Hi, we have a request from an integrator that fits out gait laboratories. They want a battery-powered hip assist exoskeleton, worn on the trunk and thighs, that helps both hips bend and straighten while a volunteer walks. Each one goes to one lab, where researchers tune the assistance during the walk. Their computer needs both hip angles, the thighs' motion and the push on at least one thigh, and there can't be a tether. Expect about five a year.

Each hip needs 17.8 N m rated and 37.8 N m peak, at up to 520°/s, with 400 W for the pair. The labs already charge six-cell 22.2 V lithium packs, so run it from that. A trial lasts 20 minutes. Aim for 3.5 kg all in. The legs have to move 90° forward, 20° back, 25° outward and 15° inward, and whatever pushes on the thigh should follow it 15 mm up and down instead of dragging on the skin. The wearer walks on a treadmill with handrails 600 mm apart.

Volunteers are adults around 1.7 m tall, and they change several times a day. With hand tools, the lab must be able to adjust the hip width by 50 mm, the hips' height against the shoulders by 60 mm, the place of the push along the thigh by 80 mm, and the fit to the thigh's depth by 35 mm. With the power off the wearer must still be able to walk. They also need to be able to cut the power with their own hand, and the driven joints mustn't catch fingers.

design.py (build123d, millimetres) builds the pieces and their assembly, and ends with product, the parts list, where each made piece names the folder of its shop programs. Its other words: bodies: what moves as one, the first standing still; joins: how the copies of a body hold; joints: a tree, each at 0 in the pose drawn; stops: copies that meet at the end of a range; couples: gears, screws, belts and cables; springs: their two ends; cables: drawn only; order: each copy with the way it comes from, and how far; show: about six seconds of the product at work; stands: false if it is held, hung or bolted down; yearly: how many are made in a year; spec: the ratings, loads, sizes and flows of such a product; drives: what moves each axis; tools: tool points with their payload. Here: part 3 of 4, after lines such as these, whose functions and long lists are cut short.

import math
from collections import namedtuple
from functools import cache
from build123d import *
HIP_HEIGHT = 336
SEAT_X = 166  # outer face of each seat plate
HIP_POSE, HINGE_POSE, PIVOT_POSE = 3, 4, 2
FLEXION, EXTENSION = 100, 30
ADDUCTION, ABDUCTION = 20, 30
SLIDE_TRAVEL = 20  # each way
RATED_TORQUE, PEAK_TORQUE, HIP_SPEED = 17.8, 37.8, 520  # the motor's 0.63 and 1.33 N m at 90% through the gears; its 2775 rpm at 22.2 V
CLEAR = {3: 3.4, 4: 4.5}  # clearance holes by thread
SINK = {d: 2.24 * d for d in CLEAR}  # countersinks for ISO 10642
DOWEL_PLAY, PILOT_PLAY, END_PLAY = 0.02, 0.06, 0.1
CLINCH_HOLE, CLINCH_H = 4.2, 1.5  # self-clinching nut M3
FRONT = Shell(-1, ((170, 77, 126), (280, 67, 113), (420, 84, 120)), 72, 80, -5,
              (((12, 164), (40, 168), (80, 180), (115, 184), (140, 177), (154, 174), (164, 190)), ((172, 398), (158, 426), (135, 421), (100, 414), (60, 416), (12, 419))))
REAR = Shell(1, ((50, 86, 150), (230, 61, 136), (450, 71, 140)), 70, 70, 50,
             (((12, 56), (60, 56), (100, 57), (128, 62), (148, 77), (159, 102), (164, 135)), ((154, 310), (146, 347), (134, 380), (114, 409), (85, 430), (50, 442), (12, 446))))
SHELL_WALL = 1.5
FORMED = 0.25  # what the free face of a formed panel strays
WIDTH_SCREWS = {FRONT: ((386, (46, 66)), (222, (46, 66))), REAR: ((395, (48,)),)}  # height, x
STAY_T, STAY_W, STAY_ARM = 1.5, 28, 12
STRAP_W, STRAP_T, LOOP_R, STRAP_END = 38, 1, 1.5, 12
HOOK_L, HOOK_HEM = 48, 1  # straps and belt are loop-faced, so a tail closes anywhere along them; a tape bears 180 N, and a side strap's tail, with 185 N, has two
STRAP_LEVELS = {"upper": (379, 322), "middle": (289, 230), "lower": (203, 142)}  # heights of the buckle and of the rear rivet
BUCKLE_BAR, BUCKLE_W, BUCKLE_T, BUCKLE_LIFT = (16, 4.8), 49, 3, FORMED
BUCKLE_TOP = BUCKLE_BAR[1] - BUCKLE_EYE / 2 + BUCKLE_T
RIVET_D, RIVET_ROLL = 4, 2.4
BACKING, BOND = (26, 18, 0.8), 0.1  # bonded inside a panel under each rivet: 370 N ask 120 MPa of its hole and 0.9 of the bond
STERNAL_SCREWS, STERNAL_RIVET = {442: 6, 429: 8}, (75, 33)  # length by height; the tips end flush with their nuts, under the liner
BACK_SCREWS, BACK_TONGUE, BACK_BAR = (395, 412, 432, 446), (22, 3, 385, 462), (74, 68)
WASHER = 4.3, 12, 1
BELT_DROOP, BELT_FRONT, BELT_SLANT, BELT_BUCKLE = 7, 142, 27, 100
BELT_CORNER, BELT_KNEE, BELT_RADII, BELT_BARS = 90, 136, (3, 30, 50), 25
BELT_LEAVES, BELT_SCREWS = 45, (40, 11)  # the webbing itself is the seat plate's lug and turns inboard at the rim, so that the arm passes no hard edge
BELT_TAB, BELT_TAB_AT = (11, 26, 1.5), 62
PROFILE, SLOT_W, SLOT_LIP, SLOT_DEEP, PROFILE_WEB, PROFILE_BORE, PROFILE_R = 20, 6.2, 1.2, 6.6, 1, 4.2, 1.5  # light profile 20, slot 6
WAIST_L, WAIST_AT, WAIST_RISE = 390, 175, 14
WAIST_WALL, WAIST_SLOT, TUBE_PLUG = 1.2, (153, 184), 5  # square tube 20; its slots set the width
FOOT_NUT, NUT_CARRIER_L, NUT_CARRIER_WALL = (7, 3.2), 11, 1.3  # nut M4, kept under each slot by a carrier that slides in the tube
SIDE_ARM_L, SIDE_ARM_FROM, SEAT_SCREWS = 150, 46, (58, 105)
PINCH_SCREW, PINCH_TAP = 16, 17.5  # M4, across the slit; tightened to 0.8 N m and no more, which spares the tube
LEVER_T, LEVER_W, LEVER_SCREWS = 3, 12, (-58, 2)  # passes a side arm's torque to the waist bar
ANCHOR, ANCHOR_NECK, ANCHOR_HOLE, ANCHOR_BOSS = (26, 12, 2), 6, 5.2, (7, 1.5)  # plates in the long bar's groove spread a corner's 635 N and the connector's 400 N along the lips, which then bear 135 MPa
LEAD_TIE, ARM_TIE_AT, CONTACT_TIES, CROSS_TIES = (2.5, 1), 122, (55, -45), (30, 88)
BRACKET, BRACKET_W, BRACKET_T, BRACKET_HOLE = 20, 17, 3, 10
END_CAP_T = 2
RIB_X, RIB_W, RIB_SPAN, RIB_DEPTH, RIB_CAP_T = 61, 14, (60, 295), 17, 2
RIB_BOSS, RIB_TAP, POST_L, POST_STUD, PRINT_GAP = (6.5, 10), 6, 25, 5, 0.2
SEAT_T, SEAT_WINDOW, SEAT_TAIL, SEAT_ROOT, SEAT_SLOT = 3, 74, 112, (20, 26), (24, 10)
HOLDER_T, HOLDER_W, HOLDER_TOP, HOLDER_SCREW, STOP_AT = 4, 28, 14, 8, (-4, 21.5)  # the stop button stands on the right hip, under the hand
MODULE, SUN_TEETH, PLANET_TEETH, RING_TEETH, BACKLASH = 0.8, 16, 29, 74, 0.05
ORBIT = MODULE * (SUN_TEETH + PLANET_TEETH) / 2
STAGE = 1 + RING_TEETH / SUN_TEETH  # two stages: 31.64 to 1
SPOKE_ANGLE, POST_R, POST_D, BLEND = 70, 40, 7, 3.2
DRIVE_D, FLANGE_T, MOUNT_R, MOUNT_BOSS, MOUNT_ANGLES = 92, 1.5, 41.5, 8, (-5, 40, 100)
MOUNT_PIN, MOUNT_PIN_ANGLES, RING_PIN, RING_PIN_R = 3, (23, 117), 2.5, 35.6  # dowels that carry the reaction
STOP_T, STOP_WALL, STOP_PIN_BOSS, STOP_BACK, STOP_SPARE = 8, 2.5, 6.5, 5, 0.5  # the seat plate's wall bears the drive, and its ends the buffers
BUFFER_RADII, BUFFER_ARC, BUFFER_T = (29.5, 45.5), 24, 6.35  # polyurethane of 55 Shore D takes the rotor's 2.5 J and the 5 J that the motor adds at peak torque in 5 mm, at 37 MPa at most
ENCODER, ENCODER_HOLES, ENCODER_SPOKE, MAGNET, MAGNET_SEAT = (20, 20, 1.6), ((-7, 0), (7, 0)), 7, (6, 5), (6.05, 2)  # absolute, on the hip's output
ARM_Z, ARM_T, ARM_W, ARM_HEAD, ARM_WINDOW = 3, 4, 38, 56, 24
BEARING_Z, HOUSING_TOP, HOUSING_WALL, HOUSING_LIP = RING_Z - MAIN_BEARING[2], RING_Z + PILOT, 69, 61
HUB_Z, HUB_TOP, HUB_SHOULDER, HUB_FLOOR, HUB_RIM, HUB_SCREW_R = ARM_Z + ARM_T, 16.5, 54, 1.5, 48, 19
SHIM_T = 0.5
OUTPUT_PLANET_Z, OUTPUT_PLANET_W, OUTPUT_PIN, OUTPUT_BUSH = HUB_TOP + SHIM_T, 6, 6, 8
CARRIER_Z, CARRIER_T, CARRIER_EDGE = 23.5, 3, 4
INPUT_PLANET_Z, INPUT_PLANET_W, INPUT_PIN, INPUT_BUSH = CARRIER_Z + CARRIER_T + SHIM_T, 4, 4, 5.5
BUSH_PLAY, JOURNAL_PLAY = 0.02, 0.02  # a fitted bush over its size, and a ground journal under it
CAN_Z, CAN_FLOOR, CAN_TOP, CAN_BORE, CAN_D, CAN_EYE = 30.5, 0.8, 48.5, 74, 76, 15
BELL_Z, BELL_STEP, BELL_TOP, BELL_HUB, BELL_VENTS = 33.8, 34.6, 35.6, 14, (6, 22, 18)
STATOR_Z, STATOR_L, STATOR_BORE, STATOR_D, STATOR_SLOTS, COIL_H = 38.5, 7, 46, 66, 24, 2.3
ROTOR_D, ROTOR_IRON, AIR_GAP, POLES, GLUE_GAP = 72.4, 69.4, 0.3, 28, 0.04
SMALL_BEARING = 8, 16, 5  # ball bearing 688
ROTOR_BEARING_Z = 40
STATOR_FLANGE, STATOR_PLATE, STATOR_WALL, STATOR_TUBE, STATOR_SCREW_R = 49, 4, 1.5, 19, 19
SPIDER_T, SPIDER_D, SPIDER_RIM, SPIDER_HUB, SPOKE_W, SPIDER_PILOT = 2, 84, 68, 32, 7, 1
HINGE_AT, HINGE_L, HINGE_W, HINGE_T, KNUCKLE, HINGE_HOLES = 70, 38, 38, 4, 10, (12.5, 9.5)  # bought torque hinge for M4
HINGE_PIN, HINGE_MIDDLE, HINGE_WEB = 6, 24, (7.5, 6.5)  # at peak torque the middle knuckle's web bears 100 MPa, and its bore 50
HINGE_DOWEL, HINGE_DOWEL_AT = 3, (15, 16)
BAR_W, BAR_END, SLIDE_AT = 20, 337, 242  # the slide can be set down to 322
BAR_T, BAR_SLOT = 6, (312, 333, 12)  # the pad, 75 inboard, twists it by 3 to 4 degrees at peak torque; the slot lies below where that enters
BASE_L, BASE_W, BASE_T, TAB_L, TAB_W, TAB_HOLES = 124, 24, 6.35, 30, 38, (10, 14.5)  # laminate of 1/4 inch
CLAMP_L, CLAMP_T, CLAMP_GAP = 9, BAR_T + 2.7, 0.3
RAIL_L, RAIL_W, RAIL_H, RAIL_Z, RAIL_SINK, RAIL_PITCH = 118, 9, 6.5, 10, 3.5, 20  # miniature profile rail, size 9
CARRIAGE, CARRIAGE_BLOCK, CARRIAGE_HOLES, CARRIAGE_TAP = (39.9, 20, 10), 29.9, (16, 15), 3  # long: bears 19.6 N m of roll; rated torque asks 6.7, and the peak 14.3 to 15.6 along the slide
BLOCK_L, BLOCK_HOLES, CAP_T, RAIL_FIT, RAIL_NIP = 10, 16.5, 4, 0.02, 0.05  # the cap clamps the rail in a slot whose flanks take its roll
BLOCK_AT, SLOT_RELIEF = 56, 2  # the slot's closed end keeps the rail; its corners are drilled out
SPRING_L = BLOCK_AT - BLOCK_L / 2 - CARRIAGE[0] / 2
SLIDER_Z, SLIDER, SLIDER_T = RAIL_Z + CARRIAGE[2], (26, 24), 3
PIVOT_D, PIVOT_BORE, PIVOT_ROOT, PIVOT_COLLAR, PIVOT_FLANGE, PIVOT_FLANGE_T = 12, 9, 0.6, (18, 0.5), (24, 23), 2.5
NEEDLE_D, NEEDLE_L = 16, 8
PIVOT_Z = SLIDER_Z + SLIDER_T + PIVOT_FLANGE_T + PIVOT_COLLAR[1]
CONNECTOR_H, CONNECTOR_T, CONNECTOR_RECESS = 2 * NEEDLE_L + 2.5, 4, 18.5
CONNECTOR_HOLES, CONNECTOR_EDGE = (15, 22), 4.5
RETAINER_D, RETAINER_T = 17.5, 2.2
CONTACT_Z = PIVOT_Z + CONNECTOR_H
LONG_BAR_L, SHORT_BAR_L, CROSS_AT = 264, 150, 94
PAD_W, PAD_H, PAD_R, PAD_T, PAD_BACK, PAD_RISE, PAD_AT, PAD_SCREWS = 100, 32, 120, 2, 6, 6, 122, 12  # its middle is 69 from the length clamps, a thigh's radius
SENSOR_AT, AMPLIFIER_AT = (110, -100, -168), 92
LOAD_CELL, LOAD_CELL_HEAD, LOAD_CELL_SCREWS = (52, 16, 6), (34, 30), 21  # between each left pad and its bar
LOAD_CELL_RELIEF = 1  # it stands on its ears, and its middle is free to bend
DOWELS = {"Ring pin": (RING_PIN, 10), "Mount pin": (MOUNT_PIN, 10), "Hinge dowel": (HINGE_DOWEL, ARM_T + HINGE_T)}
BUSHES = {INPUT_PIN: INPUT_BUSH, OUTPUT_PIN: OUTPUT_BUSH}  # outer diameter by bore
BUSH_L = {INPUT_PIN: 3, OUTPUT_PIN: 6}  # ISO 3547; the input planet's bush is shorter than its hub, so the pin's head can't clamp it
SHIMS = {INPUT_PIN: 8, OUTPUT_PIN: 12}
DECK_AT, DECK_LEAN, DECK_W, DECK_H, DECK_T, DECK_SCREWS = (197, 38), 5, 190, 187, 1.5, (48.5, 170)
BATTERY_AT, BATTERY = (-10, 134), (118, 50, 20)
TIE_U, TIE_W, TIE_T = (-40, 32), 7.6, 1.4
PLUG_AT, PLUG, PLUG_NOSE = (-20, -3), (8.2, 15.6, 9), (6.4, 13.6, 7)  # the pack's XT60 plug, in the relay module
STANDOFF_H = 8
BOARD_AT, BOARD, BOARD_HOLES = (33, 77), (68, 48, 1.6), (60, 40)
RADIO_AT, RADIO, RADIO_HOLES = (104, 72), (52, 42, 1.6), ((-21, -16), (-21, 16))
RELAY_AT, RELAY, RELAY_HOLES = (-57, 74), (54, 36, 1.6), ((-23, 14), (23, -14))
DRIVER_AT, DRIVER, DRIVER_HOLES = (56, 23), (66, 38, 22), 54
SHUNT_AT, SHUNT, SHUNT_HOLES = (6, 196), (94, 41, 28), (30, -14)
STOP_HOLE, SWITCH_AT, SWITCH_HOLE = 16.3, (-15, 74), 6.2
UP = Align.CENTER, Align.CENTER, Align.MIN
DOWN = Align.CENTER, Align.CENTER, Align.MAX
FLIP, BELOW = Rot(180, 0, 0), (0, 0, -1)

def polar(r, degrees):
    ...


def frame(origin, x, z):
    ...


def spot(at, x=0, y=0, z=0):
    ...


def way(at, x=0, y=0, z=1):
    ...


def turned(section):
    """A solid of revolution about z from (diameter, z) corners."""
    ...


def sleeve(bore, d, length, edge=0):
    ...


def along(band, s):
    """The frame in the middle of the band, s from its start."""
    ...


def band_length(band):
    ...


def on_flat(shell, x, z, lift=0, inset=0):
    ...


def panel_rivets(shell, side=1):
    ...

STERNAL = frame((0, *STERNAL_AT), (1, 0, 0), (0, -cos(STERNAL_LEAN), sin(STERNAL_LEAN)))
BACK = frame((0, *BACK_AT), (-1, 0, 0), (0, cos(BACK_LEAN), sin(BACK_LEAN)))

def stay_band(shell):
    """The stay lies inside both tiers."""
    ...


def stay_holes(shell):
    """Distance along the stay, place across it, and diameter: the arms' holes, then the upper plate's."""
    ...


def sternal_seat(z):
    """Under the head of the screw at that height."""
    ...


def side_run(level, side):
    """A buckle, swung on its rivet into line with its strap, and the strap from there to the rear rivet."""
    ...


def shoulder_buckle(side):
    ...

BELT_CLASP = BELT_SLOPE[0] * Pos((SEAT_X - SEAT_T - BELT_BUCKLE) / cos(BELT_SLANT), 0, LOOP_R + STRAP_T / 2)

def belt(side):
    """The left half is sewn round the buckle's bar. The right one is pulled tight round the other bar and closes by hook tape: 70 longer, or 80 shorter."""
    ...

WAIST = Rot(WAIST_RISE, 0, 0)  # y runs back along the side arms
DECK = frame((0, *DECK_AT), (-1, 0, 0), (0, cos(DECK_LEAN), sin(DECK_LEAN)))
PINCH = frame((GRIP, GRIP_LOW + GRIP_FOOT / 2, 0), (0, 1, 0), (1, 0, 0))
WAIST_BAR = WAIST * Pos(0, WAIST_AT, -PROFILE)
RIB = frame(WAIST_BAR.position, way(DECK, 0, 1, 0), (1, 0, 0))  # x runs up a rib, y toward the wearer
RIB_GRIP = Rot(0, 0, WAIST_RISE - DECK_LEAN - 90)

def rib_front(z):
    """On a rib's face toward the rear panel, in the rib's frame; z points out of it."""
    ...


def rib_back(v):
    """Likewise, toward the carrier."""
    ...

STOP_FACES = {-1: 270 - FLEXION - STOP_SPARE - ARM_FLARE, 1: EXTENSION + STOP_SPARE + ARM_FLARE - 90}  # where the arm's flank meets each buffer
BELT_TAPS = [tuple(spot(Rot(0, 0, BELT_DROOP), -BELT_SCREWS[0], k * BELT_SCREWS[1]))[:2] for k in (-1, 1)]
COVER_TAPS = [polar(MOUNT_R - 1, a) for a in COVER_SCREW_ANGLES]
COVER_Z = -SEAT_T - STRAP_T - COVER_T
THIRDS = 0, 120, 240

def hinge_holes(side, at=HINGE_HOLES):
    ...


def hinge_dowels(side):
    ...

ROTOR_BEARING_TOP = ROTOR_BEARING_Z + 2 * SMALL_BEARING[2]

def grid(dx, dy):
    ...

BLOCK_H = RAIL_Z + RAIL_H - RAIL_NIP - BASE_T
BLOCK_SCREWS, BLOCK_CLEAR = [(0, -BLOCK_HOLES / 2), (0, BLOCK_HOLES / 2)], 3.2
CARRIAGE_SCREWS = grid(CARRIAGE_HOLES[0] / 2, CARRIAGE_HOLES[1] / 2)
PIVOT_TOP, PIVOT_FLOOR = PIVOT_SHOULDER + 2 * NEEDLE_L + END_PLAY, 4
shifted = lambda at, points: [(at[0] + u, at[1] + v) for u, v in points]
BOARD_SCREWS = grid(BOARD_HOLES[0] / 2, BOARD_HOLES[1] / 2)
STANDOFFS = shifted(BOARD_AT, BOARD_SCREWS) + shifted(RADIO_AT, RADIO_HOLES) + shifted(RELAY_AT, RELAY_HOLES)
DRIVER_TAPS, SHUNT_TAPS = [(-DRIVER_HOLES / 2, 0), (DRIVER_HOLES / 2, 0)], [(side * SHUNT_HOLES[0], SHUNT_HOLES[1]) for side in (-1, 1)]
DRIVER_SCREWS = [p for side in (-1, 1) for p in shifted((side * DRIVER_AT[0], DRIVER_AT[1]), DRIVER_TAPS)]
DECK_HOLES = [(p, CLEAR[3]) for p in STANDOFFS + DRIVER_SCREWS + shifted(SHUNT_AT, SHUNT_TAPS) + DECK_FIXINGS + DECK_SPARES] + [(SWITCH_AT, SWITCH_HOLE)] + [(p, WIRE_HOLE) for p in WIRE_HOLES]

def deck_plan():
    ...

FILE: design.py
def make_board_carrier():
    plan = deck_plan()
    with BuildPart() as deck:
        extrude(plan, amount=-DECK_T)
        for at, d in DECK_HOLES:
            with Locations(at):
                Hole(d / 2)
    return deck.part


def circuit_board(size, holes):
    with BuildPart() as board:
        with BuildSketch():
            RectangleRounded(size[0], size[1], 2)
            with Locations(*holes):
                Circle(1.6, mode=Mode.SUBTRACT)
        extrude(amount=size[2])
    return board.part


def make_control_board():
    return circuit_board(BOARD, BOARD_SCREWS)


# ======== Bought parts


def screw(d, length, head, key):
    with BuildPart() as piece:
        add(turned([(0, -length), (0.77 * d, -length), (d, 0.12 * d - length), *head]))
        with BuildSketch(Plane.XY.offset(head[-1][1])):
            RegularPolygon(key / 2, 6, major_radius=False)
        extrude(amount=-0.38 * d, mode=Mode.SUBTRACT)
    return piece.part


def make_cap_screw(d, length):
    across, key = {3: (5.5, 2.5), 4: (7, 3)}[d]
    return screw(d, length, [(d, 0), (across, 0), (across, 0.9 * d), (0.9 * across, d), (0, d)], key)


def make_button_screw(d, length):
    across, high = 1.9 * d, 0.55 * d
    return screw(d, length, [(d, 0), (across, 0), (across, 0.15 * high), (0.9 * across, 0.42 * high), (0.7 * across, 0.75 * high), (0.43 * across, high), (0, high)], {3: 2, 4: 2.5, 5: 3}[d])


def make_sunk_screw(d, length):
    return screw(d, length, [(d, (d - SINK[d]) / 2), (SINK[d], 0), (0, 0)], {3: 2, 4: 2.5}[d])


def make_rivet(grip):
    head = [(7, 0), (6.1, 1.1), (3.9, 2), (0, 2.4)]
    return turned([*[(d, -grip - z) for d, z in head[::-1]], (RIVET_D, -grip), (RIVET_D, 0), *head])


def make_hollow_rivet(grip):
    """Semi-tubular, as set: its tip is rolled over flat on the backing, under the liner."""
    return turned([(0, 0.8 - grip), (2.8, 0.8 - grip), (2.8, -grip), (3.8, -grip - 0.7), (5.4, -grip - 0.7), (6, -grip), (RIVET_D, -grip), (RIVET_D, 0), (7, 0), (6.1, 0.6), (3.9, 1), (0, 1.2)])


def make_dowel(d, length):
    return sleeve(0, d, length, 0.1 * d)


def make_bush(bore):
    return sleeve(bore + BUSH_PLAY, BUSHES[bore], BUSH_L[bore], 0.2)


def make_shim(bore):
    return sleeve(bore + BUSH_PLAY, SHIMS[bore], SHIM_T)


def make_large_washer():
    return sleeve(*WASHER)


def make_needle_bearing():
    bore, lip, end = PIVOT_D + 2 * BUSH_PLAY, PIVOT_D + 2 * PIVOT_ROOT + 0.2, 0.8
    return turned([(lip, 0), (NEEDLE_D - 0.6, 0), (NEEDLE_D, 0.3), (NEEDLE_D, NEEDLE_L - 0.3), (NEEDLE_D - 0.6, NEEDLE_L), (lip, NEEDLE_L), (lip, NEEDLE_L - end), (bore, NEEDLE_L - end), (bore, end), (lip, end)])


def make_hook_tape():
    with BuildPart() as tape:
        Box(HOOK_L, STRAP_W, 2 * LOOP_R, align=UP)
    return tape.part


def make_clinch_nut():
    return turned([(3, -0.9), (CLINCH_HOLE, -0.9), (CLINCH_HOLE, 0), (6.3, 0), (6.3, CLINCH_H), (3, CLINCH_H)])


def make_standoff(length=STANDOFF_H, stud=0):
    with BuildPart() as post:
        with BuildSketch():
            RegularPolygon(5.5 / 2, 6, major_radius=False, rotation=30)
        extrude(amount=length)
        with Locations((0, 0, length)):
            Hole(3 / 2, STANDOFF_H)
        if stud:
            Cylinder(3 / 2, stud, align=DOWN)
    return post.part

def make_hammer_nut(d):
    """Its spring leaf bears on the groove's floor, so that it stays where it is put."""
    floor = SLOT_LIP - SLOT_DEEP
    with BuildPart() as nut:
        with BuildSketch(Plane.YZ):
            Polygon((-5, 0), (-5, -2.1), (-4, -3.1), (4, -3.1), (5, -2.1), (5, 0), (2.9, 0), (2.9, 1.1), (-2.9, 1.1), (-2.9, 0), align=None)
        extrude(amount=2.9, both=True)
        with BuildSketch(Plane.XZ):
            Polygon((-2.3, -3), (-2.7, -3), (-6, floor + 0.2), (-7, floor + 0.2), (-7, floor), (-5.9, floor), align=None)
        extrude(amount=2.2, both=True)
        Hole(d / 2)
    return nut.part


def make_corner_bracket():
    """Its feet lie on z = 0 and x = 0."""
    with BuildPart() as bracket:
        with BuildSketch(Plane.XZ):
            Polygon((0, 0), (BRACKET, 0), (BRACKET, BRACKET_T), (BRACKET_T, BRACKET), (0, BRACKET), align=None)
        extrude(amount=BRACKET_W / 2, both=True)
        with Locations((BRACKET_T, 0, BRACKET_T)):
            Box(BRACKET, BRACKET_W - 4, BRACKET, align=(Align.MIN, Align.CENTER, Align.MIN), mode=Mode.SUBTRACT)
        with Locations(Pos(BRACKET_HOLE, 0, 0), Pos(0, 0, BRACKET_HOLE) * Rot(0, 90, 0)):
            Cylinder(CLEAR[4] / 2, 3 * BRACKET_T, mode=Mode.SUBTRACT)
    return bracket.part


def make_end_cap():
    with BuildPart() as cap:
        with BuildSketch():
            RectangleRounded(PROFILE, PROFILE, PROFILE_R)
        extrude(amount=END_CAP_T)
        chamfer(cap.edges().group_by(Axis.Z)[-1], 0.6)
        Cylinder(PROFILE_BORE / 2 + 0.04, 6, align=DOWN)
    return cap.part


def make_tube_plug():
    inside = PROFILE - 2 * WAIST_WALL + 0.08
    with BuildPart() as plug:
        with BuildSketch():
            RectangleRounded(PROFILE, PROFILE, PROFILE_R)
        extrude(amount=END_CAP_T)
        chamfer(plug.edges().group_by(Axis.Z)[-1], 0.6)
        with BuildSketch():
            RectangleRounded(inside, inside, 1)
            Rectangle(inside - 3, inside - 3, mode=Mode.SUBTRACT)
        extrude(amount=-TUBE_PLUG)
    return plug.part


def make_bearing_ring(size, outer):
    bore, d, width = size
    race = bore + (d - bore) / 3
    if not outer:
        return turned([(bore + 0.4, 0), (race, 0), (race, width), (bore + 0.4, width), (bore, width - 0.2), (bore, 0.2)])
    lip = d - (d - bore) / 3
    return turned([(race + 0.1, 0.3), (lip, 0.3), (lip, 0), (d - 0.6, 0), (d, 0.3), (d, width - 0.3), (d - 0.6, width), (lip, width), (lip, width - 0.3), (race + 0.1, width - 0.3)])


def make_stator_stack():
    with BuildPart() as stack:
        with BuildSketch(Plane.XY.offset(STATOR_Z)):
            Circle(STATOR_D / 2)
            Circle(STATOR_BORE / 2, mode=Mode.SUBTRACT)
            with PolarLocations(STATOR_D / 2, STATOR_SLOTS, 180 / STATOR_SLOTS):
                Rectangle(13, 1.8, mode=Mode.SUBTRACT)
        extrude(amount=STATOR_L)
    return stack.part


def make_stator_coils():
    with BuildPart() as coil:
        with BuildSketch(Plane.YZ.offset(STATOR_FLANGE / 2 + 1.5)):
            with Locations((0, STATOR_Z + STATOR_L / 2)):
                RectangleRounded(4.4, STATOR_L + 2 * COIL_H, 2)
                Rectangle(5, STATOR_L, mode=Mode.SUBTRACT)
        extrude(amount=6.3)
    with BuildPart() as coils:
        with PolarLocations(0, STATOR_SLOTS):
            add(coil.part)
    return coils.part


HALL_R, HALL_Z, HALL_ANGLE, HALL_PLUG = 31, STATOR_Z + STATOR_L + COIL_H, 60, 10


def make_hall_board():
    with BuildPart() as board:
        with BuildSketch(Plane.XY.offset(HALL_Z)):
            SlotArc(CenterArc((0, 0), HALL_R, -16, 32), 4.4)
        extrude(amount=0.6)
        with Locations((HALL_R - 0.6, 0, HALL_Z)):
            Box(5, 9, HALL_PLUG, align=UP)
    return board.part


def make_rotor_ring():
    with BuildPart() as rotor:
        with BuildSketch(Plane.XY.offset(STATOR_Z)):
            Circle(ROTOR_D / 2)
            Circle(STATOR_D / 2 + AIR_GAP, mode=Mode.SUBTRACT)
            with PolarLocations(STATOR_D / 2, POLES):
                Rectangle(4, 1.2, mode=Mode.SUBTRACT)
        extrude(amount=STATOR_L)
        with Locations((0, 0, BELL_STEP)):
            add(sleeve(ROTOR_IRON, ROTOR_D, STATOR_Z + STATOR_L + 0.5 - BELL_STEP))
    return rotor.part


def make_hinge_leaf(side):
    """The upper leaf (-1) has the outer knuckles and the pin; the lower one has the friction knuckle, with a lug as the outward stop."""
    r, inner, (reach, web) = KNUCKLE / 2, KNUCKLE / 2 + 0.3, HINGE_WEB
    spans = [(0, HINGE_MIDDLE - 0.2)] if side > 0 else [(y * (HINGE_W + HINGE_MIDDLE) / 4, (HINGE_W - HINGE_MIDDLE) / 2) for y in (-1, 1)]
    with BuildPart() as leaf:
        with Locations((side * (HINGE_L / 2 + inner) / 2, 0, 0)):
            Box(HINGE_L / 2 - inner, HINGE_W, HINGE_T, align=UP)
        fillet(leaf.edges().filter_by(Axis.Z).sort_by(lambda e: side * e.center().X)[-2:], 2)
        for y, width in spans:
            with BuildSketch(Plane.XZ.offset(-y)):
                with Locations((0, r)):
                    Circle(r)
                    if side > 0:
                        Polygon((0, 0), polar(r, 105), polar(r + 2, 180 + math.degrees(math.atan((r - HINGE_T) / inner)) - ABDUCTION), align=None)
                with Locations((side * reach / 2, web / 2)):
                    Rectangle(reach, web)
            extrude(amount=width / 2, both=True)
        with Locations(Pos(0, 0, r) * Rot(90, 0, 0)):
            Cylinder(HINGE_PIN / 2 + 0.02 * (side > 0), HINGE_W, mode=Mode.SUBTRACT if side > 0 else Mode.ADD)
        with Locations(*[(x - HINGE_AT, y, HINGE_T) for x, y in hinge_holes(side)]):
            CounterSinkHole(CLEAR[4] / 2, SINK[4] / 2, counter_sink_angle=90)
        with Locations(*[(x - HINGE_AT, y, HINGE_T) for x, y in hinge_dowels(side)]):
            Hole((HINGE_DOWEL + DOWEL_PLAY) / 2)
    return leaf.part


def rail_section(play=0):
    w, waist = RAIL_W / 2 + play, RAIL_W / 2 - 0.8 + play
    side = [(w, -play), (w, 3), (waist, 3.8), (waist, 4.5), (w, 5.3), (w, RAIL_H + play)]
    return [*side, *[(-y, z) for y, z in side[::-1]]]


def make_rail():
    with BuildPart() as rail:
        with BuildSketch(Plane.YZ):
            Polygon(*rail_section(), align=None)
        extrude(amount=RAIL_L / 2, both=True)
        with Locations((0, 0, RAIL_H)), GridLocations(RAIL_PITCH, 1, round(RAIL_L / RAIL_PITCH), 1):
            CounterBoreHole(3.5 / 2, 6 / 2, RAIL_SINK)
    return rail.part


def make_carriage():
    length, width, top = CARRIAGE
    with BuildPart() as carriage:
        with Locations((0, 0, 2)):
            Box(CARRIAGE_BLOCK, width, top - 2, align=UP)
            Box(length, width - 0.4, top - 2.3, align=UP)
        with BuildSketch(Plane.YZ):
            Polygon(*rail_section(0.05), align=None)
        extrude(amount=length, both=True, mode=Mode.SUBTRACT)
        with Locations(*[(x, y, top) for x, y in CARRIAGE_SCREWS]):
            Hole(3 / 2, CARRIAGE_TAP)
    return carriage.part


def make_belt_buckle(side):
    """Side-release buckle for webbing of 38: the socket (1) and the plug (-1)."""
    with BuildPart() as half:
        with BuildSketch():
            with Locations((side * (BELT_BARS + 5) / 2, 0)):
                RectangleRounded(BELT_BARS + 5, STRAP_W + 7, 2)
            with Locations((side * (BELT_BARS + 2), 0)):
                Rectangle(14, STRAP_W + 1.5, mode=Mode.SUBTRACT)
        extrude(amount=3.6, both=True)
        with Locations(Pos(side * BELT_BARS, 0, 0) * Rot(90, 0, 0)):
            Cylinder(LOOP_R - 0.1, STRAP_W + 4)
        Box(14, STRAP_W - 4 + 0.2 * (side > 0), 4 + 0.2 * (side > 0), align=(Align.MIN, Align.CENTER, Align.CENTER), mode=Mode.SUBTRACT if side > 0 else Mode.ADD)
        if side > 0:
            with Locations((9, -STRAP_W / 2 - 6), (9, STRAP_W / 2 + 6)):
                Cylinder(7, 10, mode=Mode.SUBTRACT)
    return half.part


def make_battery():
    with BuildPart() as pack:
        Box(*BATTERY, align=UP)
        fillet(pack.edges(), 3)
    return pack.part


def make_cable_tie():
    with BuildPart() as tie:
        with BuildSketch(Plane.YZ):
            with Locations((0, (BATTERY[2] - DECK_T) / 2)):
                RectangleRounded(BATTERY[1] + 2 * TIE_T, BATTERY[2] + DECK_T + 2 * TIE_T, 1.8)
                Rectangle(BATTERY[1], BATTERY[2] + DECK_T, mode=Mode.SUBTRACT)
        extrude(amount=TIE_W / 2, both=True)
        with Locations((0, BATTERY[1] / 2 - 8, BATTERY[2])):
            Box(12, 11, 7, align=UP)
    return tie.part


ARM_LEADS = {"motor": (6.4, 13.1), "sensor": (-4.4, 11.3), "encoder": (0.6, 11.1), "pair": (-8.5, 11.1)}  # on a side arm, outward and up from its middle
CONTACT_LEADS = 6.4, 11.2
REAR_CELL_LEAD = 2.8, 11.2  # beside the pair on the long bar


def lead_tie(inner, crown):
    """Round a profile, with the leads that lie on it; crown is the tie's inside above them."""
    half, (width, t) = PROFILE / 2, LEAD_TIE
    with BuildPart() as tie:
        with BuildSketch():
            Polygon((-inner, -half), (half, -half), *crown, align=None)
            offset(amount=t)
            Polygon((-inner, -half), (half, -half), *crown, align=None, mode=Mode.SUBTRACT)
        extrude(amount=width / 2, both=True)
        with Locations((0, -half, 0)):
            Box(4.5, 3.5, 4.5, align=(Align.CENTER, Align.MAX, Align.CENTER))
    return tie.part


def make_arm_tie():
    return lead_tie(PROFILE / 2 + LEVER_T, [(PROFILE / 2, 15), (8, 16.4), (5, 16.4), (-10.5, 12.6), (-PROFILE / 2 - LEVER_T, 8)])


def make_contact_tie():
    return lead_tie(PROFILE / 2, [(PROFILE / 2, 10), (8.4, 12.4), (1.6, 12.4), (-PROFILE / 2, 10)])


def module(size, holes, blocks):
    """A bought board with its larger parts, as (u, v, length, width, height)."""
    board = circuit_board(size, holes)
    with BuildPart() as unit:
        add(board)
        for u, v, *box in blocks:
            with Locations((u, v, size[2])):
                Box(*box, align=UP)
    return unit.part


def make_radio_module():
    return module(RADIO, RADIO_HOLES, [(6, 2, 27, 13, 2.4), (-20, 0, 6, 12, 7), (2, 17, 30, 2.5, 8), (20, -6, 5, 22, 8), (-5, -12, 7, 7, 1.5), (7, -13, 6, 4, 2)])


def make_encoder_board():
    board = module(ENCODER, ENCODER_HOLES, [(0, 0, 5, 4.4, 1.1)])
    with BuildPart() as encoder:
        add(board)
        with Locations((0, ENCODER[1] / 2 - 3, 0)):  # its socket lies beside the seat plate's spoke
            Box(6, 5, SEAT_T, align=DOWN)
    return encoder.part


def make_encoder_magnet():
    return sleeve(0, *MAGNET, 0.2)


def make_relay_module():
    board = module(RELAY, RELAY_HOLES, [(2, 3, 22, 16, 16), (*PLUG_AT, 9, 17, 11), (-2, -12, 26, 8, 11), (20, 6, 6, 14, 7), (2, 14.5, 16, 4, 12)])
    with BuildPart() as relay:
        add(board)
        with Locations((*PLUG_AT, RELAY[2] + 11)):
            Box(*PLUG_NOSE, align=DOWN, mode=Mode.SUBTRACT)
    return relay.part


def make_battery_plug():
    with BuildPart() as plug:
        Box(*PLUG, align=UP)
        fillet(plug.edges().filter_by(Axis.Z), 1.5)
        Box(PLUG_NOSE[0] + 0.04, PLUG_NOSE[1] + 0.04, PLUG_NOSE[2] - 0.5, align=DOWN)
    return plug.part


def make_servo_driver():
    length, width, height = DRIVER
    with BuildPart() as driver:
        Box(length, width, height - 6, align=UP)
        fillet(driver.edges().filter_by(Axis.Z), 2)
        with Locations((0, 4, height - 6)), GridLocations(5, 1, 12, 1):
            Box(1.5, width - 12, 6, align=UP)
        with Locations((0, -width / 2 + 4.5, height - 6)):  # plugs for supply, command and motor
            Box(length - 8, 7, 5, align=UP)
        with Locations(*DRIVER_TAPS):
            Cylinder(3 / 2, 5, align=UP, mode=Mode.SUBTRACT)
    return driver.part


def make_shunt_regulator():
    with BuildPart() as shunt:
        Box(*SHUNT, align=DOWN)
        fillet(shunt.edges().filter_by(Axis.X), 4)
        with Locations(*SHUNT_TAPS):
            Cylinder(3 / 2, 5, align=DOWN, mode=Mode.SUBTRACT)
    return shunt.part


def make_stop_button():
    with BuildPart() as button:
        add(turned([(0, -28), (15, -28), (15, -9.5), (16, -9.5), (16, 0), (20, 0), (20, 5), (0, 5)]))
        with Locations((-4, 0, -28), (4, 0, -28)):
            Box(0.5, 2.8, 4, align=DOWN)
    return button.part


def make_stop_head():
    return turned([(0, 5), (13, 5), (13, 13), (29, 13), (30, 15), (29, 20), (24, 24.5), (14, 27), (0, 27)])


def make_main_switch():
    with BuildPart() as switch:
        add(turned([(0, 0), (6, 0), (6, 9), (2, 9), (3, 18), (2, 19.5), (0, 19.5)]))
        Box(13.2, 7.9, 9.7, align=DOWN)
        with Locations((-4.7, 0, -9.7), (0, 0, -9.7)):
            Box(0.8, 2, 4.2, align=DOWN)
    return switch.part


def make_nut(d, across, height):
    with BuildPart() as nut:
        with BuildSketch():
            RegularPolygon(across / 2, 6, major_radius=False)
            Circle(d / 2, mode=Mode.SUBTRACT)
        extrude(amount=height)
    return nut.part


def make_inertial_sensor():
    with BuildPart() as sensor:
        with BuildSketch():
            Polygon((-25, -6), (-17, -18), (17, -18), (25, -6), (25, 6), (17, 18), (-17, 18), (-25, 6), align=None)
        extrude(amount=3)
        with BuildSketch():
            RectangleRounded(33, 35, 3)
        extrude(amount=13)
        chamfer(sensor.edges().group_by(Axis.Z)[-1], 1.5)
        with Locations((0, 19, 4)):
            Box(11, 5, 5, align=UP)
    return sensor.part


def make_load_cell():
    """Its ears are screwed to the cross bar, and the pad to its middle."""
    length, height, t = LOAD_CELL
    with BuildPart() as cell:
        with BuildSketch() as plan:
            with Locations((0, -height / 2)):
                Rectangle(*LOAD_CELL_HEAD, align=(Align.CENTER, Align.MIN))
            fillet(plan.vertices().group_by(Axis.Y)[-1], 14)
            RectangleRounded(length, height, 3)
        extrude(amount=t)
        Box(LOAD_CELL_HEAD[0], 2 * LOAD_CELL_HEAD[1], LOAD_CELL_RELIEF, align=UP, mode=Mode.SUBTRACT)
        with Locations((-LOAD_CELL_SCREWS, 0, t), (LOAD_CELL_SCREWS, 0, t)):
            CounterSinkHole(CLEAR[3] / 2, SINK[3] / 2, counter_sink_angle=90)
        with Locations((-PAD_SCREWS, 0), (PAD_SCREWS, 0)):
            Hole(3 / 2)
    return cell.part


def make_load_amplifier():
    with BuildPart() as amplifier:
        Box(34, 20, 3, align=UP)
        with Locations((-12, 0, 3), (12, 0, 3)):
            Box(7, 16, 12, align=UP)
        with Locations((0, 0, 3)):
            Box(10, 8, 2, align=UP)
    return amplifier.part


# ======== Assembly: each function places its pieces, in the order in which they go together
# Every screw in metal goes in with medium threadlocker. Brace width, waist width, the drives' depth, the thighs' length
# and the gap between the pads are set with a key and then clamped; they stand here as fixed

FLOOR = Pos(0, 0, HIP_HEIGHT)
SIDES = {1: "left", -1: "right"}
places, bodies, joins, joints, stops, couples, springs, drives, tools = {}, {"frame": []}, [], [], [], [], [], [], []


def point(at, x=0, y=0, z=0):
    return [round(c, 3) for c in spot(FLOOR * at, x, y, z)]


def heading(at, x=0, y=0, z=1):
    return [round(c, 6) + 0 for c in way(at, x, y, z)]


def placed(name, at, body):
    places.setdefault(name, []).append(FLOOR * at)
    bodies.setdefault(body, []).append(f"{name}-{len(places[name])}")
    return bodies[body][-1]


class Bench:
    """A group that is put together aside. Ways in are given in the frame of each place."""

    def __init__(self, name, body="frame"):
        self.name, self.body, self.steps = name, body, []

    def put(self, name, *ats, come=(0, 0, 1), travel=30, join=None, body=None, **how):
        copies, by_way = [placed(name, at, body or self.body) for at in ats], {}
        for copy, at in zip(copies, ats):
            by_way.setdefault(tuple(heading(at, *come)), []).append(copy)
            joins.extend([copy, other, join[-1]] for other in (join or ())[:-1])
        for direction, batch in by_way.items():
            self.steps.append({"put": batch, **(how or {"from": list(direction), "travel": travel} if self.steps else {})})
        return copies

    def unit(self, parts, at, come=(0, 0, 1), travel=30):
        """The parts of one bought unit, as name and body."""
        copies = [placed(name, at, body or self.body) for name, body in parts]
        self.steps.append({"put": copies, **({"from": heading(at, *come), "travel": travel} if self.steps else {})})
        return copies

    def take(self, group, at=Pos(), come=(0, 0, 1), travel=40, **how):
        self.steps += [{"group": group.name, "steps": group.steps}, {"put": ["@" + group.name], **(how or {"from": heading(at, *come), "travel": travel} if self.steps else {})}]

    def nuts(self, name, *seats, travel):
        """Nuts under seats on a profile's face, whose x runs along the slot to its nearer end."""
        self.put(name, *[at * Pos(0, 0, -SLOT_LIP) for at in seats], come=(1, 0, 0), travel=travel)


def joint(name, on, at, axis=(0, 0, 1), kind="hinge", **more):
    joints.append({"name": name, "type": kind, "on": on, "moves": name, "at": point(at), "axis": heading(at, *axis), **more})


def seat_frame(side):
    """On the seat plate's outer face: x to the rear, z outward."""
    return frame((side * SEAT_X, 0, 0), (0, 1, 0), (side, 0, 0))


def arm_frame(side):
    return seat_frame(side) * Rot(0, 0, side * (270 + HIP_POSE))


def bar_frame(side):
    pin = Pos(HINGE_AT, 0, HUB_Z + KNUCKLE / 2)
    return arm_frame(side) * pin * Rot(0, HINGE_POSE, 0) * pin.inverse()


def slide_frame(side):
    return bar_frame(side) * Pos(SLIDE_AT, 0, HUB_Z)


def contact_frame(side):
    """On the long bar's inner face; side times y runs to the rear."""
    return slide_frame(side) * Rot(0, 0, side * PIVOT_POSE) * Pos(0, 0, CONTACT_Z)


def motor_frame(side):
    return seat_frame(side) * Rot(0, 0, side * SPOKE_ANGLE)


def encoder_frame(side):
    """x runs back along the side arm."""
    return seat_frame(side) * Rot(0, 0, side * WAIST_RISE)


def around(at, r, z, start=0):
    return [at * Rot(0, 0, start + a) * Pos(r, 0, z) for a in THIRDS]


def planets(bench, side, stage, carrier, angle, z, ring, sun):
    """Three planets with their bushes, in mesh with the ring gear at the carrier's angle."""
    for k, turn in enumerate(angle + a for a in THIRDS):
        name, at = f"{SIDES[side]} {stage} planet {k + 1}", motor_frame(side) * Rot(0, 0, turn) * Pos(ORBIT, 0, z) * Rot(0, 0, -turn * RING_TEETH / PLANET_TEETH)
        planet = Bench(name, name)
        gear, = planet.put(f"{stage.title()} planet", at)
        planet.put(f"Bush {OUTPUT_PIN if stage == 'output' else INPUT_PIN}", at, join=(gear, "press"))
        bench.take(planet, at)
        joint(name, carrier, at, (0, 0, -side))
        couples.append({"follows": name, "drive": carrier, "ratio": -RING_TEETH / PLANET_TEETH, "between": [gear, ring], "planet": True})
    couples.append({"follows": sun[0], "drive": carrier, "ratio": STAGE, "between": [sun[1], gear], "planet": True})


def motor(side, angle):
    word, at = SIDES[side], motor_frame(side)
    rotor, turning = Bench(f"{word} rotor", f"{word} rotor"), at * Rot(0, 0, angle)
    shaft, = rotor.put("Rotor shaft", turning)
    bell, = rotor.put("Rotor bell", turning, join=(shaft, "press"))
    magnets, = rotor.put("Rotor ring", turning, join=(bell, "glue"))
    bench = Bench(f"{word} motor")
    hub, = bench.put("Stator hub", at)
    stator = bench.unit([("Stator stack", None), ("Stator coils", None), ("Hall board", None)], at * Rot(0, 0, side * HALL_ANGLE), BELOW)
    joins.append([stator[0], hub, "glue"])
    for k in range(2):
        outer, inner = bench.unit([("Small bearing outer ring", None), ("Small bearing inner ring", rotor.body)], at * Pos(0, 0, ROTOR_BEARING_Z + k * SMALL_BEARING[2]))
    spider, = bench.put("Motor spider", at)
    bench.put("Button screw M3x6", *around(at, STATOR_SCREW_R, CAN_TOP + SPIDER_T))
    bench.take(rotor, at, BELOW)
    bench.put("Large washer", turning * Pos(0, 0, ROTOR_BEARING_TOP), body=rotor.body)
    bench.put("Button screw M4x8", turning * Pos(0, 0, ROTOR_BEARING_TOP + WASHER[2]), body=rotor.body)
    bench.put("Motor cover", at * Rot(0, 0, HALL_ANGLE * (side - 1)), join=(spider, "glue"))  # turned by a third on the right, to meet the plug
    drives.append({"joint": f"{word} hip", "by": [stator[0], magnets], "rated": RATED_TORQUE, "peak": PEAK_TORQUE, "speed": HIP_SPEED, "brake": False})
    return bench, shaft


def drive(side):
    word, at, arm = SIDES[side], motor_frame(side), arm_frame(side)
    hip, angle, number = f"{word} hip", side * (270 + HIP_POSE - SPOKE_ANGLE), 1 + (side < 0)
    ring = f"Ring gear-{number}"
    joint(hip, "frame", at, (0, 0, -side), range=[HIP_POSE - EXTENSION, HIP_POSE + FLEXION])
    for name in ("carrier", "rotor"):
        joint(f"{word} {name}", "frame", at, (0, 0, -side))

    output = Bench(f"{word} output", hip)
    hub, = output.put("Output hub", arm)
    output.put(f"Bush {INPUT_PIN}", arm * Pos(0, 0, HUB_TOP - BUSH_L[INPUT_PIN]), join=(hub, "press"))
    output.put("Output pin", *around(arm, ORBIT, 0), join=(hub, "press"))
    output.put("Encoder magnet", arm * Pos(0, 0, HUB_Z + MAGNET_SEAT[1] - MAGNET[1]), come=BELOW, join=(hub, "glue"))
    output.unit([("Main bearing outer ring", "frame"), ("Main bearing inner ring", None)], arm * Pos(0, 0, BEARING_Z), BELOW)

    carrier, turning = Bench(f"{word} carrier", f"{word} carrier"), at * Rot(0, 0, STAGE * angle)
    sun, = carrier.put("Output sun", turning * Pos(0, 0, OUTPUT_PLANET_Z))
    plate, = carrier.put("Planet carrier", turning * Pos(0, 0, CARRIER_Z), join=(sun, "glue"))  # the spline carries the torque
    stator, pinion = motor(side, STAGE * STAGE * angle)
    carrier.put(f"Shim {INPUT_PIN}", *around(turning, ORBIT, CARRIER_Z + CARRIER_T))
    planets(carrier, side, "input", carrier.body, STAGE * angle, INPUT_PLANET_Z, ring, (f"{word} rotor", pinion))
    carrier.put("Input pin", *around(turning, ORBIT, 0), join=(plate, "press"))

    bench = Bench(f"{word} drive")
    housing, = bench.put("Bearing housing", at)
    bench.put("Ring pin", at * Pos(RING_PIN_R, 0, HOUSING_TOP - DOWELS["Ring pin"][1] / 2), join=(housing, "glue"))
    bench.take(output, at)
    lever, = bench.put("Output arm", arm, come=BELOW, body=hip)
    bench.put("Button screw M4x12", *[hole * FLIP for hole in around(arm, HUB_SCREW_R, ARM_Z, 60)], body=hip)
    bench.put("Finger guard", arm, join=(lever, "glue"), body=hip)
    bench.put("Ring gear", at)
    bench.put(f"Shim {OUTPUT_PIN}", *around(arm, ORBIT, HUB_TOP), body=hip)
    bench.put(f"Shim {INPUT_PIN}", turning * Pos(0, 0, HUB_TOP), body=carrier.body)
    planets(bench, side, "output", hip, angle, OUTPUT_PLANET_Z, ring, (carrier.body, sun))
    bench.take(carrier, at)
    bench.put("Motor can", at)
    bench.take(stator, at)
    bench.put("Cap screw M3x40", *around(at, POST_R, CAN_TOP + SPIDER_T), travel=50)
    leg(bench, side, lever)
    seat_plate = Bench(f"{word} seat")
    base, = seat_plate.put(f"Seat plate {word}", seat_frame(side))
    seat_plate.put("Mount pin", *[seat_frame(side) * Pos(*polar(MOUNT_R, side * a), STOP_T + FLANGE_T + 1 - DOWELS["Mount pin"][1]) for a in MOUNT_PIN_ANGLES], join=(base, "glue"))
    for end, face in STOP_FACES.items():
        turned_over = Pos(0, 0, BUFFER_T) * FLIP if side * end < 0 else Pos()
        seat_plate.put("Buffer", seat_frame(side) * Rot(0, 0, side * face) * turned_over, come=(0, 0, side * end), join=(base, "press"))
    seat_plate.put("Encoder board", encoder_frame(side))
    seat_plate.put("Button screw M3x5", *[encoder_frame(side) * Pos(*p, ENCODER[2]) for p in ENCODER_HOLES])
    bench.take(seat_plate, at, BELOW)
    bench.put("Button screw M4x16", *[seat_frame(side) * Pos(*polar(MOUNT_R, side * a), -SEAT_T) * FLIP for a in MOUNT_ANGLES])
    return bench


def leg(bench, side, lever):
    """Hinge and thigh bar."""
    word, arm, bar = SIDES[side], arm_frame(side), bar_frame(side)
    hip, hinge = f"{word} hip", f"{word} hinge"
    leaves = [placed(name, at * Pos(HINGE_AT, 0, HUB_Z), body) for name, at, body in (("Hinge upper leaf", arm, hip), ("Hinge lower leaf", bar, hinge))]
    bench.steps.append({"put": leaves, "from": heading(arm), "travel": 60})
    bench.put("Sunk screw M4x8", *[arm * Pos(x, y, HUB_Z + HINGE_T) for x, y in hinge_holes(-1)], body=hip)
    thigh, = bench.put("Thigh bar", bar * Pos(0, 0, HUB_Z - BAR_T), come=BELOW, body=hinge)
    bench.put("Sunk screw M4x8", *[bar * Pos(x, y, HUB_Z + HINGE_T) for x, y in hinge_holes(1)], body=hinge)
    for end, at, piece, body in ((-1, arm, lever, hip), (1, bar, thigh, hinge)):  # with retaining compound
        bench.put("Hinge dowel", *[at * Pos(x, y, ARM_Z) for x, y in hinge_dowels(end)], come=BELOW, join=(piece, "glue"), body=body)
    limits = HINGE_POSE - ADDUCTION, HINGE_POSE + ABDUCTION
    joint(hinge, hip, arm * Pos(HINGE_AT, 0, HUB_Z + KNUCKLE / 2), (0, -1, 0), range=list(limits), holds_by=leaves)
    stops.extend({"joint": hinge, "at": limit, "between": pair} for limit, pair in zip(limits, ([thigh, lever], leaves)))


def slide(bench, side):
    """Base, rail, springs, slider and pivot, clamped to the thigh bar."""
    word, at = SIDES[side], slide_frame(side)
    bar, slider, pivot = f"{word} hinge", f"{word} slide", f"{word} pivot"
    ends = [at * Rot(0, 0, turn) * Pos(-BLOCK_AT, 0, BASE_T) for turn in (0, 180)]
    bench.put("Slide base", at, body=bar)
    bench.put("Length clamp", *[at * Pos(end * TAB_HOLES[0], 0, -CLAMP_GAP) for end in (-1, 1)], come=BELOW, body=bar)
    bench.put("Sunk screw M3x12", *[at * Pos(x, y, BASE_T) for x, y in grid(*TAB_HOLES)], body=bar)
    bench.put("End block", *ends, body=bar)

    guide, middle = Bench(f"{word} guide", bar), RAIL_Z + RAIL_H / 2
    _, carriage = guide.unit([("Rail", None), ("Carriage", slider)], at * Pos(0, 0, RAIL_Z))
    for end in (-1, 1):
        spring, = guide.put("Return spring", at * Pos(end * CARRIAGE[0] / 2, 0, middle) * Rot(0, end * 90, 0), travel=60)
        springs.append({"copy": spring, "from": [slider, point(at, end * CARRIAGE[0] / 2, 0, middle)], "to": [bar, point(at, end * (CARRIAGE[0] / 2 + SPRING_L), 0, middle)]})
    bench.take(guide, at)
    caps = bench.put("Rail cap", *[end * Pos(0, 0, BLOCK_H + RAIL_NIP) for end in ends], come=(-1, 0, 0), travel=22, body=bar)
    stops.extend({"joint": slider, "at": end * SLIDE_TRAVEL, "between": [carriage, cap]} for end, cap in zip((-1, 1), caps))
    bench.put("Cap screw M3x20", *[end * Pos(*p, BLOCK_H + RAIL_NIP + CAP_T) for end in ends for p in BLOCK_SCREWS], body=bar)
    bench.put("Slider plate", at * Pos(0, 0, SLIDER_Z), body=slider)
    bench.put("Pivot shaft", at * Pos(0, 0, SLIDER_Z + SLIDER_T), body=slider)
    bench.put("Sunk screw M3x8", *[at * Pos(x, y, PIVOT_Z - PIVOT_COLLAR[1]) for x, y in CARRIAGE_SCREWS], body=slider)
    joint(slider, bar, at * Pos(0, 0, SLIDER_Z), (1, 0, 0), "slide", range=[-SLIDE_TRAVEL, SLIDE_TRAVEL])

    head, seat_at = Bench(f"{word} connector", pivot), contact_frame(side) * Pos(0, 0, -CONNECTOR_H)
    connector, = head.put("Connector", seat_at)
    head.put("Needle bearing", seat_at, come=BELOW, join=(connector, "press"))
    head.put("Needle bearing", seat_at * Pos(0, 0, NEEDLE_L), join=(connector, "press"))  # shut in between collar and retainer
    bench.take(head, at)
    top = at * Pos(0, 0, SLIDER_Z + SLIDER_T + PIVOT_TOP)
    bench.put("Pivot retainer", top, body=slider)
    bench.put("Sunk screw M3x8", top * Pos(0, 0, RETAINER_T), body=slider)
    joint(pivot, slider, top, (0, 0, side), range=pivot_range(side))


def cross_at(side, end):
    """Where a cross bar is set; the left ones make room for the load cells."""
    return end * (CROSS_AT + LOAD_CELL[2] * (side == 1))


def pivot_range(side):
    """Until the front, or the rear, cross bar meets the thigh bar."""
    gaps = {end: abs(cross_at(side, side * end)) - PROFILE / 2 for end in (-1, 1)}
    return [round(end * math.degrees(math.acos(BAR_W / 2 / math.hypot(gap, PROFILE / 2)) - math.atan(PROFILE / 2 / gap)) - PIVOT_POSE, 1) for end, gap in gaps.items()]


def pad_seat(side, end):
    """On a cross bar's inner face: x along the bar, y up, z toward the thigh."""
    return contact_frame(side) * frame((0, cross_at(side, end) - end * PROFILE / 2, -PAD_AT), (0, 0, end), (0, -end, 0))


def contact(side):
    """The C round the thigh: a long bar outside it, and a cross bar with a pad before and behind."""
    word, at, half = SIDES[side], contact_frame(side), PROFILE / 2
    bench, pads, bars = Bench(f"{word} contact", f"{word} pivot"), [], []
    middle = at * Pos(0, 0, half)
    long_bar, = bench.put("Long bar", middle * Rot(0, 0, -90))
    for end in (-1, 1):
        root = at * frame((0, cross_at(side, end), 0), (0, end, 0), BELOW)
        corner = root * Pos(half, 0, 0)
        foot, upright = corner * Pos(BRACKET_HOLE, 0, 0), corner * frame((0, 0, BRACKET_HOLE), BELOW, (1, 0, 0))
        pad, measured = pad_seat(side, end), side == 1
        fixings = [pad * Pos(k * (LOAD_CELL_SCREWS if measured else PAD_SCREWS), 0, 0) for k in (-1, 1)]
        bench.nuts("Anchor nut", at * frame((0, end * CONNECTOR_HOLES[1], 0), (0, end, 0), BELOW), travel=LONG_BAR_L / 2)
        cross = Bench(f"{word} cross bar {end}", bench.body)
        bars += cross.put("Short bar", at * Pos(0, cross_at(side, end), -SHORT_BAR_L / 2))
        cross.nuts("Hammer nut M4", upright, travel=25)
        cross.nuts("Hammer nut M3", *[fixing * Rot(0, 0, 90 + end * 90) for fixing in fixings], travel=90)
        if measured:
            cross.put("Load cell", pad)
            cross.put("Sunk screw M3x10", *[fixing * Pos(0, 0, LOAD_CELL[2]) for fixing in fixings])
            pad *= Pos(0, 0, LOAD_CELL[2])
        pads += cross.put("Thigh pad", pad)
        cross.put("Button screw M3x8", *[pad * Pos(x, 0, BRACKET_T) for x in (-PAD_SCREWS, PAD_SCREWS)])
        cross.put("End cap", root * Pos(0, 0, SHORT_BAR_L), join=(bars[-1], "press"))
        cross.put("Corner anchor", root * Pos(0, 0, -SLOT_LIP), come=BELOW)
        cross.put("Button screw M5x12", root * Pos(0, 0, -SLOT_LIP - ANCHOR[2]) * FLIP)
        bench.take(cross, root, (1, 0, 0), 60)
        bench.nuts("Hammer nut M4", foot, travel=45)
        bench.put("Corner bracket", corner, come=(1, 0, 0))
        bench.put("Button screw M4x8", upright * Pos(0, 0, BRACKET_T), foot * Pos(0, 0, BRACKET_T))
        bench.put("End cap", middle * Rot(-end * 90, 0, 0) * Pos(0, 0, LONG_BAR_L / 2), join=(long_bar, "press"))
    if side == 1:
        bench.put("Load amplifier", AMPLIFIER, join=(long_bar, "glue"))  # by foam tape
        bench.put("Contact tie", *[contact_tie(y) for y in CONTACT_TIES], join=(long_bar, "tie"), in_place="tied")
        for end, bar in zip((-1, 1), bars):
            bench.put("Contact tie", *[cross_tie(z, end) for z in CROSS_TIES], join=(bar, "tie"), in_place="tied")
    stops.extend({"joint": f"{word} pivot", "at": limit, "between": [bar, f"Thigh bar-{1 + (side < 0)}"]} for limit, bar in zip(pivot_range(side), bars[::side]))
    tools.append({"on": pads[0], "at": point(at, 0, 0, -PAD_AT), "payload_kg": 0})
    return bench


AMPLIFIER = contact_frame(1) * frame((-PROFILE / 2, -AMPLIFIER_AT, PROFILE / 2), (0, 1, 0), (-1, 0, 0))


def contact_tie(y):
    return contact_frame(1) * frame((0, y, PROFILE / 2), (0, 0, 1), (0, -1, 0))


def cross_tie(z, end):
    return contact_frame(1) * frame((0, cross_at(1, end), -z), (0, end, 0), (0, 0, end))


def arm_tie(side):
    """x outward; the leads lie on the left arm, and under the right one."""
    return WAIST * frame((side * ARM_X, ARM_TIE_AT, 0), (side, 0, 0), (0, -1, 0))


ARM_X = SEAT_X - SEAT_T - PROFILE / 2
HOLDER = WAIST * frame((-SEAT_X, sum(SEAT_SCREWS) / 2, 0), (0, -1, 0), (-1, 0, 0))

STOP_BUTTON = HOLDER * frame((STOP_AT[0], HOLDER_TOP, STOP_AT[1]), (1, 0, 0), (0, 1, 0))


def waist():
    bench, half = Bench("waist frame"), PROFILE / 2
    tube, = bench.put("Waist bar", WAIST_BAR)
    for side, word in SIDES.items():
        upright_rib, rib = Bench(f"{word} rib"), Pos(side * RIB_X, 0, 0) * RIB
        piece, = upright_rib.put("Back rib", rib, join=(tube, "clamp"))
        upright_rib.put("Rib cap", rib * rib_front(RIB_SPAN[1]) * frame((0, 0, -RIB_DEPTH / 2), (1, 0, 0), (0, 1, 0)), join=(piece, "glue"))
        upright_rib.put("Carrier post", *[rib * rib_back(v) for v in DECK_SCREWS])
        bench.take(upright_rib, come=(side, 0, 0), travel=WAIST_L / 2)
        bench.put(f"Cap screw M4x{PINCH_SCREW}", rib * RIB_GRIP * PINCH)

        corner = WAIST_BAR * frame((side * (ARM_X + half), 0, half), (side, 0, 0), (0, 0, 1))
        foot, upright = corner * Pos(BRACKET_HOLE, 0, 0), WAIST * frame((side * (ARM_X + half), WAIST_AT, 0), (0, 1, 0), (side, 0, 0))
        inner = [WAIST * frame((side * (ARM_X - half), WAIST_AT + y, 0), (0, 1, 0), (-side, 0, 0)) for y in LEVER_SCREWS]
        lever = WAIST_BAR * frame((side * (ARM_X - half), 0, 0), (0, 1, 0), (1, 0, 0))
        nut = Bench(f"{word} foot nut")
        nut.put("Nut carrier", foot * Pos(0, 0, -WAIST_WALL - PRINT_GAP))
        nut.put("Nut M4", foot * Pos(0, 0, -WAIST_WALL - FOOT_NUT[1]) * Rot(0, 0, 30))
        bench.take(nut, foot, (1, 0, 0))
        arm = Bench(f"{word} side arm")
        side_arm, = arm.put("Side arm", WAIST * frame((side * ARM_X, SIDE_ARM_FROM + SIDE_ARM_L / 2, 0), (1, 0, 0), (0, 1, 0)))
        arm.nuts("Key nut", seat_screws(side)[1], travel=76)
        if side < 0:
            arm.nuts("Hammer nut M4", HOLDER * Pos(HOLDER_SCREW, 0, -SEAT_T), travel=46)
        arm.nuts("Key nut", seat_screws(side)[0], *inner, travel=120)
        arm.nuts("Hammer nut M4", upright, travel=45)
        arm.put("Corner bracket", corner, come=(1, 0, 0))
        arm.put("Button screw M4x8", upright * Pos(0, 0, BRACKET_T))
        arm.put(f"Torque lever {word}", lever, come=(0, 0, -side), join=(tube, "clamp"))
        arm.put("Button screw M4x8", *[at * Pos(0, 0, LEVER_T) for at in inner])
        bench.take(arm, come=(side, 0, 0), travel=75)
        bench.put(f"Cap screw M4x{PINCH_SCREW}", lever * Pos(0, 0, -side * LEVER_W / 2) * PINCH)
        bench.put("Button screw M4x8", foot * Pos(0, 0, BRACKET_T))
        bench.put("Tube plug", WAIST_BAR * Rot(0, side * 90, 0) * Pos(0, 0, WAIST_L / 2), join=(tube, "press"))
        bench.put("Arm tie", arm_tie(side), join=(side_arm, "tie"), in_place="tied")
    return bench


def seat_screws(side):
    return [WAIST * frame((side * (SEAT_X - SEAT_T), y, 0), (0, -1, 0), (side, 0, 0)) for y in SEAT_SCREWS]


def half_shell(shell):
    """Two panels on their stay, with the upper plate, and the buckles."""
    word = "Front" if shell is FRONT else "Rear"
    bench, outside = Bench(f"{word.lower()} shell"), (0, shell.way, 0)
    spine, = bench.put(f"{word} stay", Pos())
    bench.put("Clinch nut", *[along(stay_band(shell), s) * Pos(0, y, -STAY_T / 2) * FLIP for s, y, d in stay_holes(shell) if d == CLINCH_HOLE], travel=10, join=(spine, "press"))
    panels = {side: bench.put(f"{word} panel {SIDES[side]}", Pos(), come=outside, travel=160)[0] for side in SIDES}
    backings = []
    for side, half in panels.items():
        backings += bench.put("Rivet backing", *[at * Pos(0, 0, -SHELL_WALL - BOND) for at in panel_rivets(shell, side)], come=BELOW, travel=10, join=(half, "glue"))
    joins.extend([f"{word} panel rivet-{k}", backing, "stake"] for k, backing in enumerate(backings, 1))
    bench.put("Button screw M3x5", *[on_flat(shell, side * x, z, FORMED) for z, xs in WIDTH_SCREWS[shell] for x in xs for side in SIDES])
    if shell is FRONT:
        plate, = bench.put("Sternal plate", STERNAL)
        for z, length in STERNAL_SCREWS.items():
            bench.put(f"Button screw M3x{length}", sternal_seat(z))
        buckles = [side_run(level, side)[0] for side in SIDES for level in STRAP_LEVELS]
    else:
        plate, = bench.put("Back plate", BACK)
        bench.put("Button screw M3x6", *[on_flat(REAR, 0, z, BACK_TONGUE[1], SHELL_WALL) for z in BACK_SCREWS])
        buckles = [shoulder_buckle(side) for side in SIDES]
    pins = []
    for at in buckles:
        buckle = Bench(f"buckle {len(places.get('Strap buckle', ())) + 1}")
        body, = buckle.put("Strap buckle", at)
        pins += buckle.put("Buckle pin", at * Pos(BUCKLE_BAR[0], 0, BUCKLE_BAR[1]) * Rot(90, 0, 0), travel=60, join=(body, "glue"))
        bench.take(buckle, at)
    bench.put("Front panel rivet" if shell is FRONT else "Buckle rivet", *[at * Pos(0, 0, BUCKLE_TOP) for at in buckles])
    return bench, panels, plate, pins


def relay_terminal(u, v, height=11):
    return DECK * Pos(RELAY_AT[0] + u, RELAY_AT[1] + v, STANDOFF_H + RELAY[2] + height)


def electronics():
    bench, front = Bench("electronics"), lambda p: DECK * Pos(*p, -DECK_T) * FLIP
    carrier, = bench.put("Board carrier", DECK)
    bench.put("Standoff", *[DECK * Pos(*p) for p in STANDOFFS])
    bench.put("Servo driver", *[DECK * Pos(side * DRIVER_AT[0], DRIVER_AT[1]) for side in (-1, 1)])
    bench.put("Button screw M3x5", *[front(p) for p in STANDOFFS + DRIVER_SCREWS])
    bench.put("Shunt regulator", DECK * Pos(*SHUNT_AT, -DECK_T), come=BELOW)
    bench.put("Button screw M3x5", *[DECK * Pos(*p) for p in shifted(SHUNT_AT, SHUNT_TAPS)])
    bench.put("Main switch", DECK * Pos(*SWITCH_AT, -DECK_T), come=BELOW)
    bench.put("Main switch nut", DECK * Pos(*SWITCH_AT))
    boards = {name: bench.put(name, DECK * Pos(*at, STANDOFF_H))[0] for name, at in (("Control board", BOARD_AT), ("Radio module", RADIO_AT), ("Relay module", RELAY_AT))}
    bench.put("Button screw M3x5", *[DECK * Pos(*p, STANDOFF_H + BOARD[2]) for p in STANDOFFS])
    bench.put("Battery plug", relay_terminal(*PLUG_AT), join=(boards["Relay module"], "press"))  # held by its sprung contacts
    pack, = bench.put("Battery", DECK * Pos(*BATTERY_AT))
    bench.put("Battery tie", *[DECK * Pos(u, BATTERY_AT[1]) for u in TIE_U], join=(pack, carrier, "tie"), in_place="tied")
    return bench


def sensor_frame(side):
    x, y, z = SENSOR_AT
    return frame((side * x, y, z), (1, 0, 0), (0, -1, 0))


def riveted(bench, at, rivet="Strap rivet"):
    """A strap's end, under a washer."""
    bench.put("Large washer", at * Pos(0, 0, STRAP_T))
    bench.put(rivet, at * Pos(0, 0, STRAP_T + WASHER[2]))


def strapped(bench, name, band, pin=None, tapes=1):
    """A strap with hook tape sewn on the straights of its tail, wound round a buckle's pin and closed on its own loop face."""
    strap = Bench(name.lower())
    webbing_copy, = strap.put(name, Pos(), join=pin and (pin, "tie"))
    for start in [sum(zone[0] for zone in band.zones[:2 * k]) for k in range(tapes)]:
        strap.put("Hook tape", along(band, start + HOOK_HEM + HOOK_L / 2) * Pos(0, 0, STRAP_T / 2), come=(0, 1, 0), travel=STRAP_W + 10, join=(webbing_copy, "sew"))
    bench.take(strap, in_place="threaded")
    return webbing_copy


def hip_belt(bench):
    """Buckle and both halves, then the covers that clamp their ends, and the pads."""
    _, plug_half = bench.unit([("Belt buckle socket", None), ("Belt buckle plug", None)], BELT_CLASP)
    halves = *bench.put("Hip belt left", Pos(), join=(plug_half, "sew"), in_place="threaded"), strapped(bench, "Hip belt right", belt(-1))
    for (side, word), half in zip(SIDES.items(), halves):
        at, band = seat_frame(side), belt(side)
        bench.put("Belt tab", along(band, band_length(band) - STRAP_END + BELT_SCREWS[0] - BELT_TAB_AT) * Pos(0, 0, STRAP_T / 2), join=(half, "glue"))
        cover, = bench.put(f"Hip cover {word}", at, come=BELOW)
        bench.put("Button screw M3x5", *[at * Pos(x, side * y, COVER_Z) * FLIP for x, y in BELT_TAPS + COVER_TAPS])
        bench.put("Hip pad", at * Rot(0, 0, side * BELT_DROOP) * Pos(0, 0, COVER_Z) * FLIP, join=(cover, "glue"))  # on hook-and-loop strips


def stop_button():
    bench = Bench("stop button")
    bench.put("Button holder", HOLDER)
    bench.unit([("Stop button", None), ("Stop button head", None)], STOP_BUTTON, travel=60)
    bench.put("Stop button nut", STOP_BUTTON * Pos(0, 0, -SEAT_T) * FLIP, travel=40)
    return bench
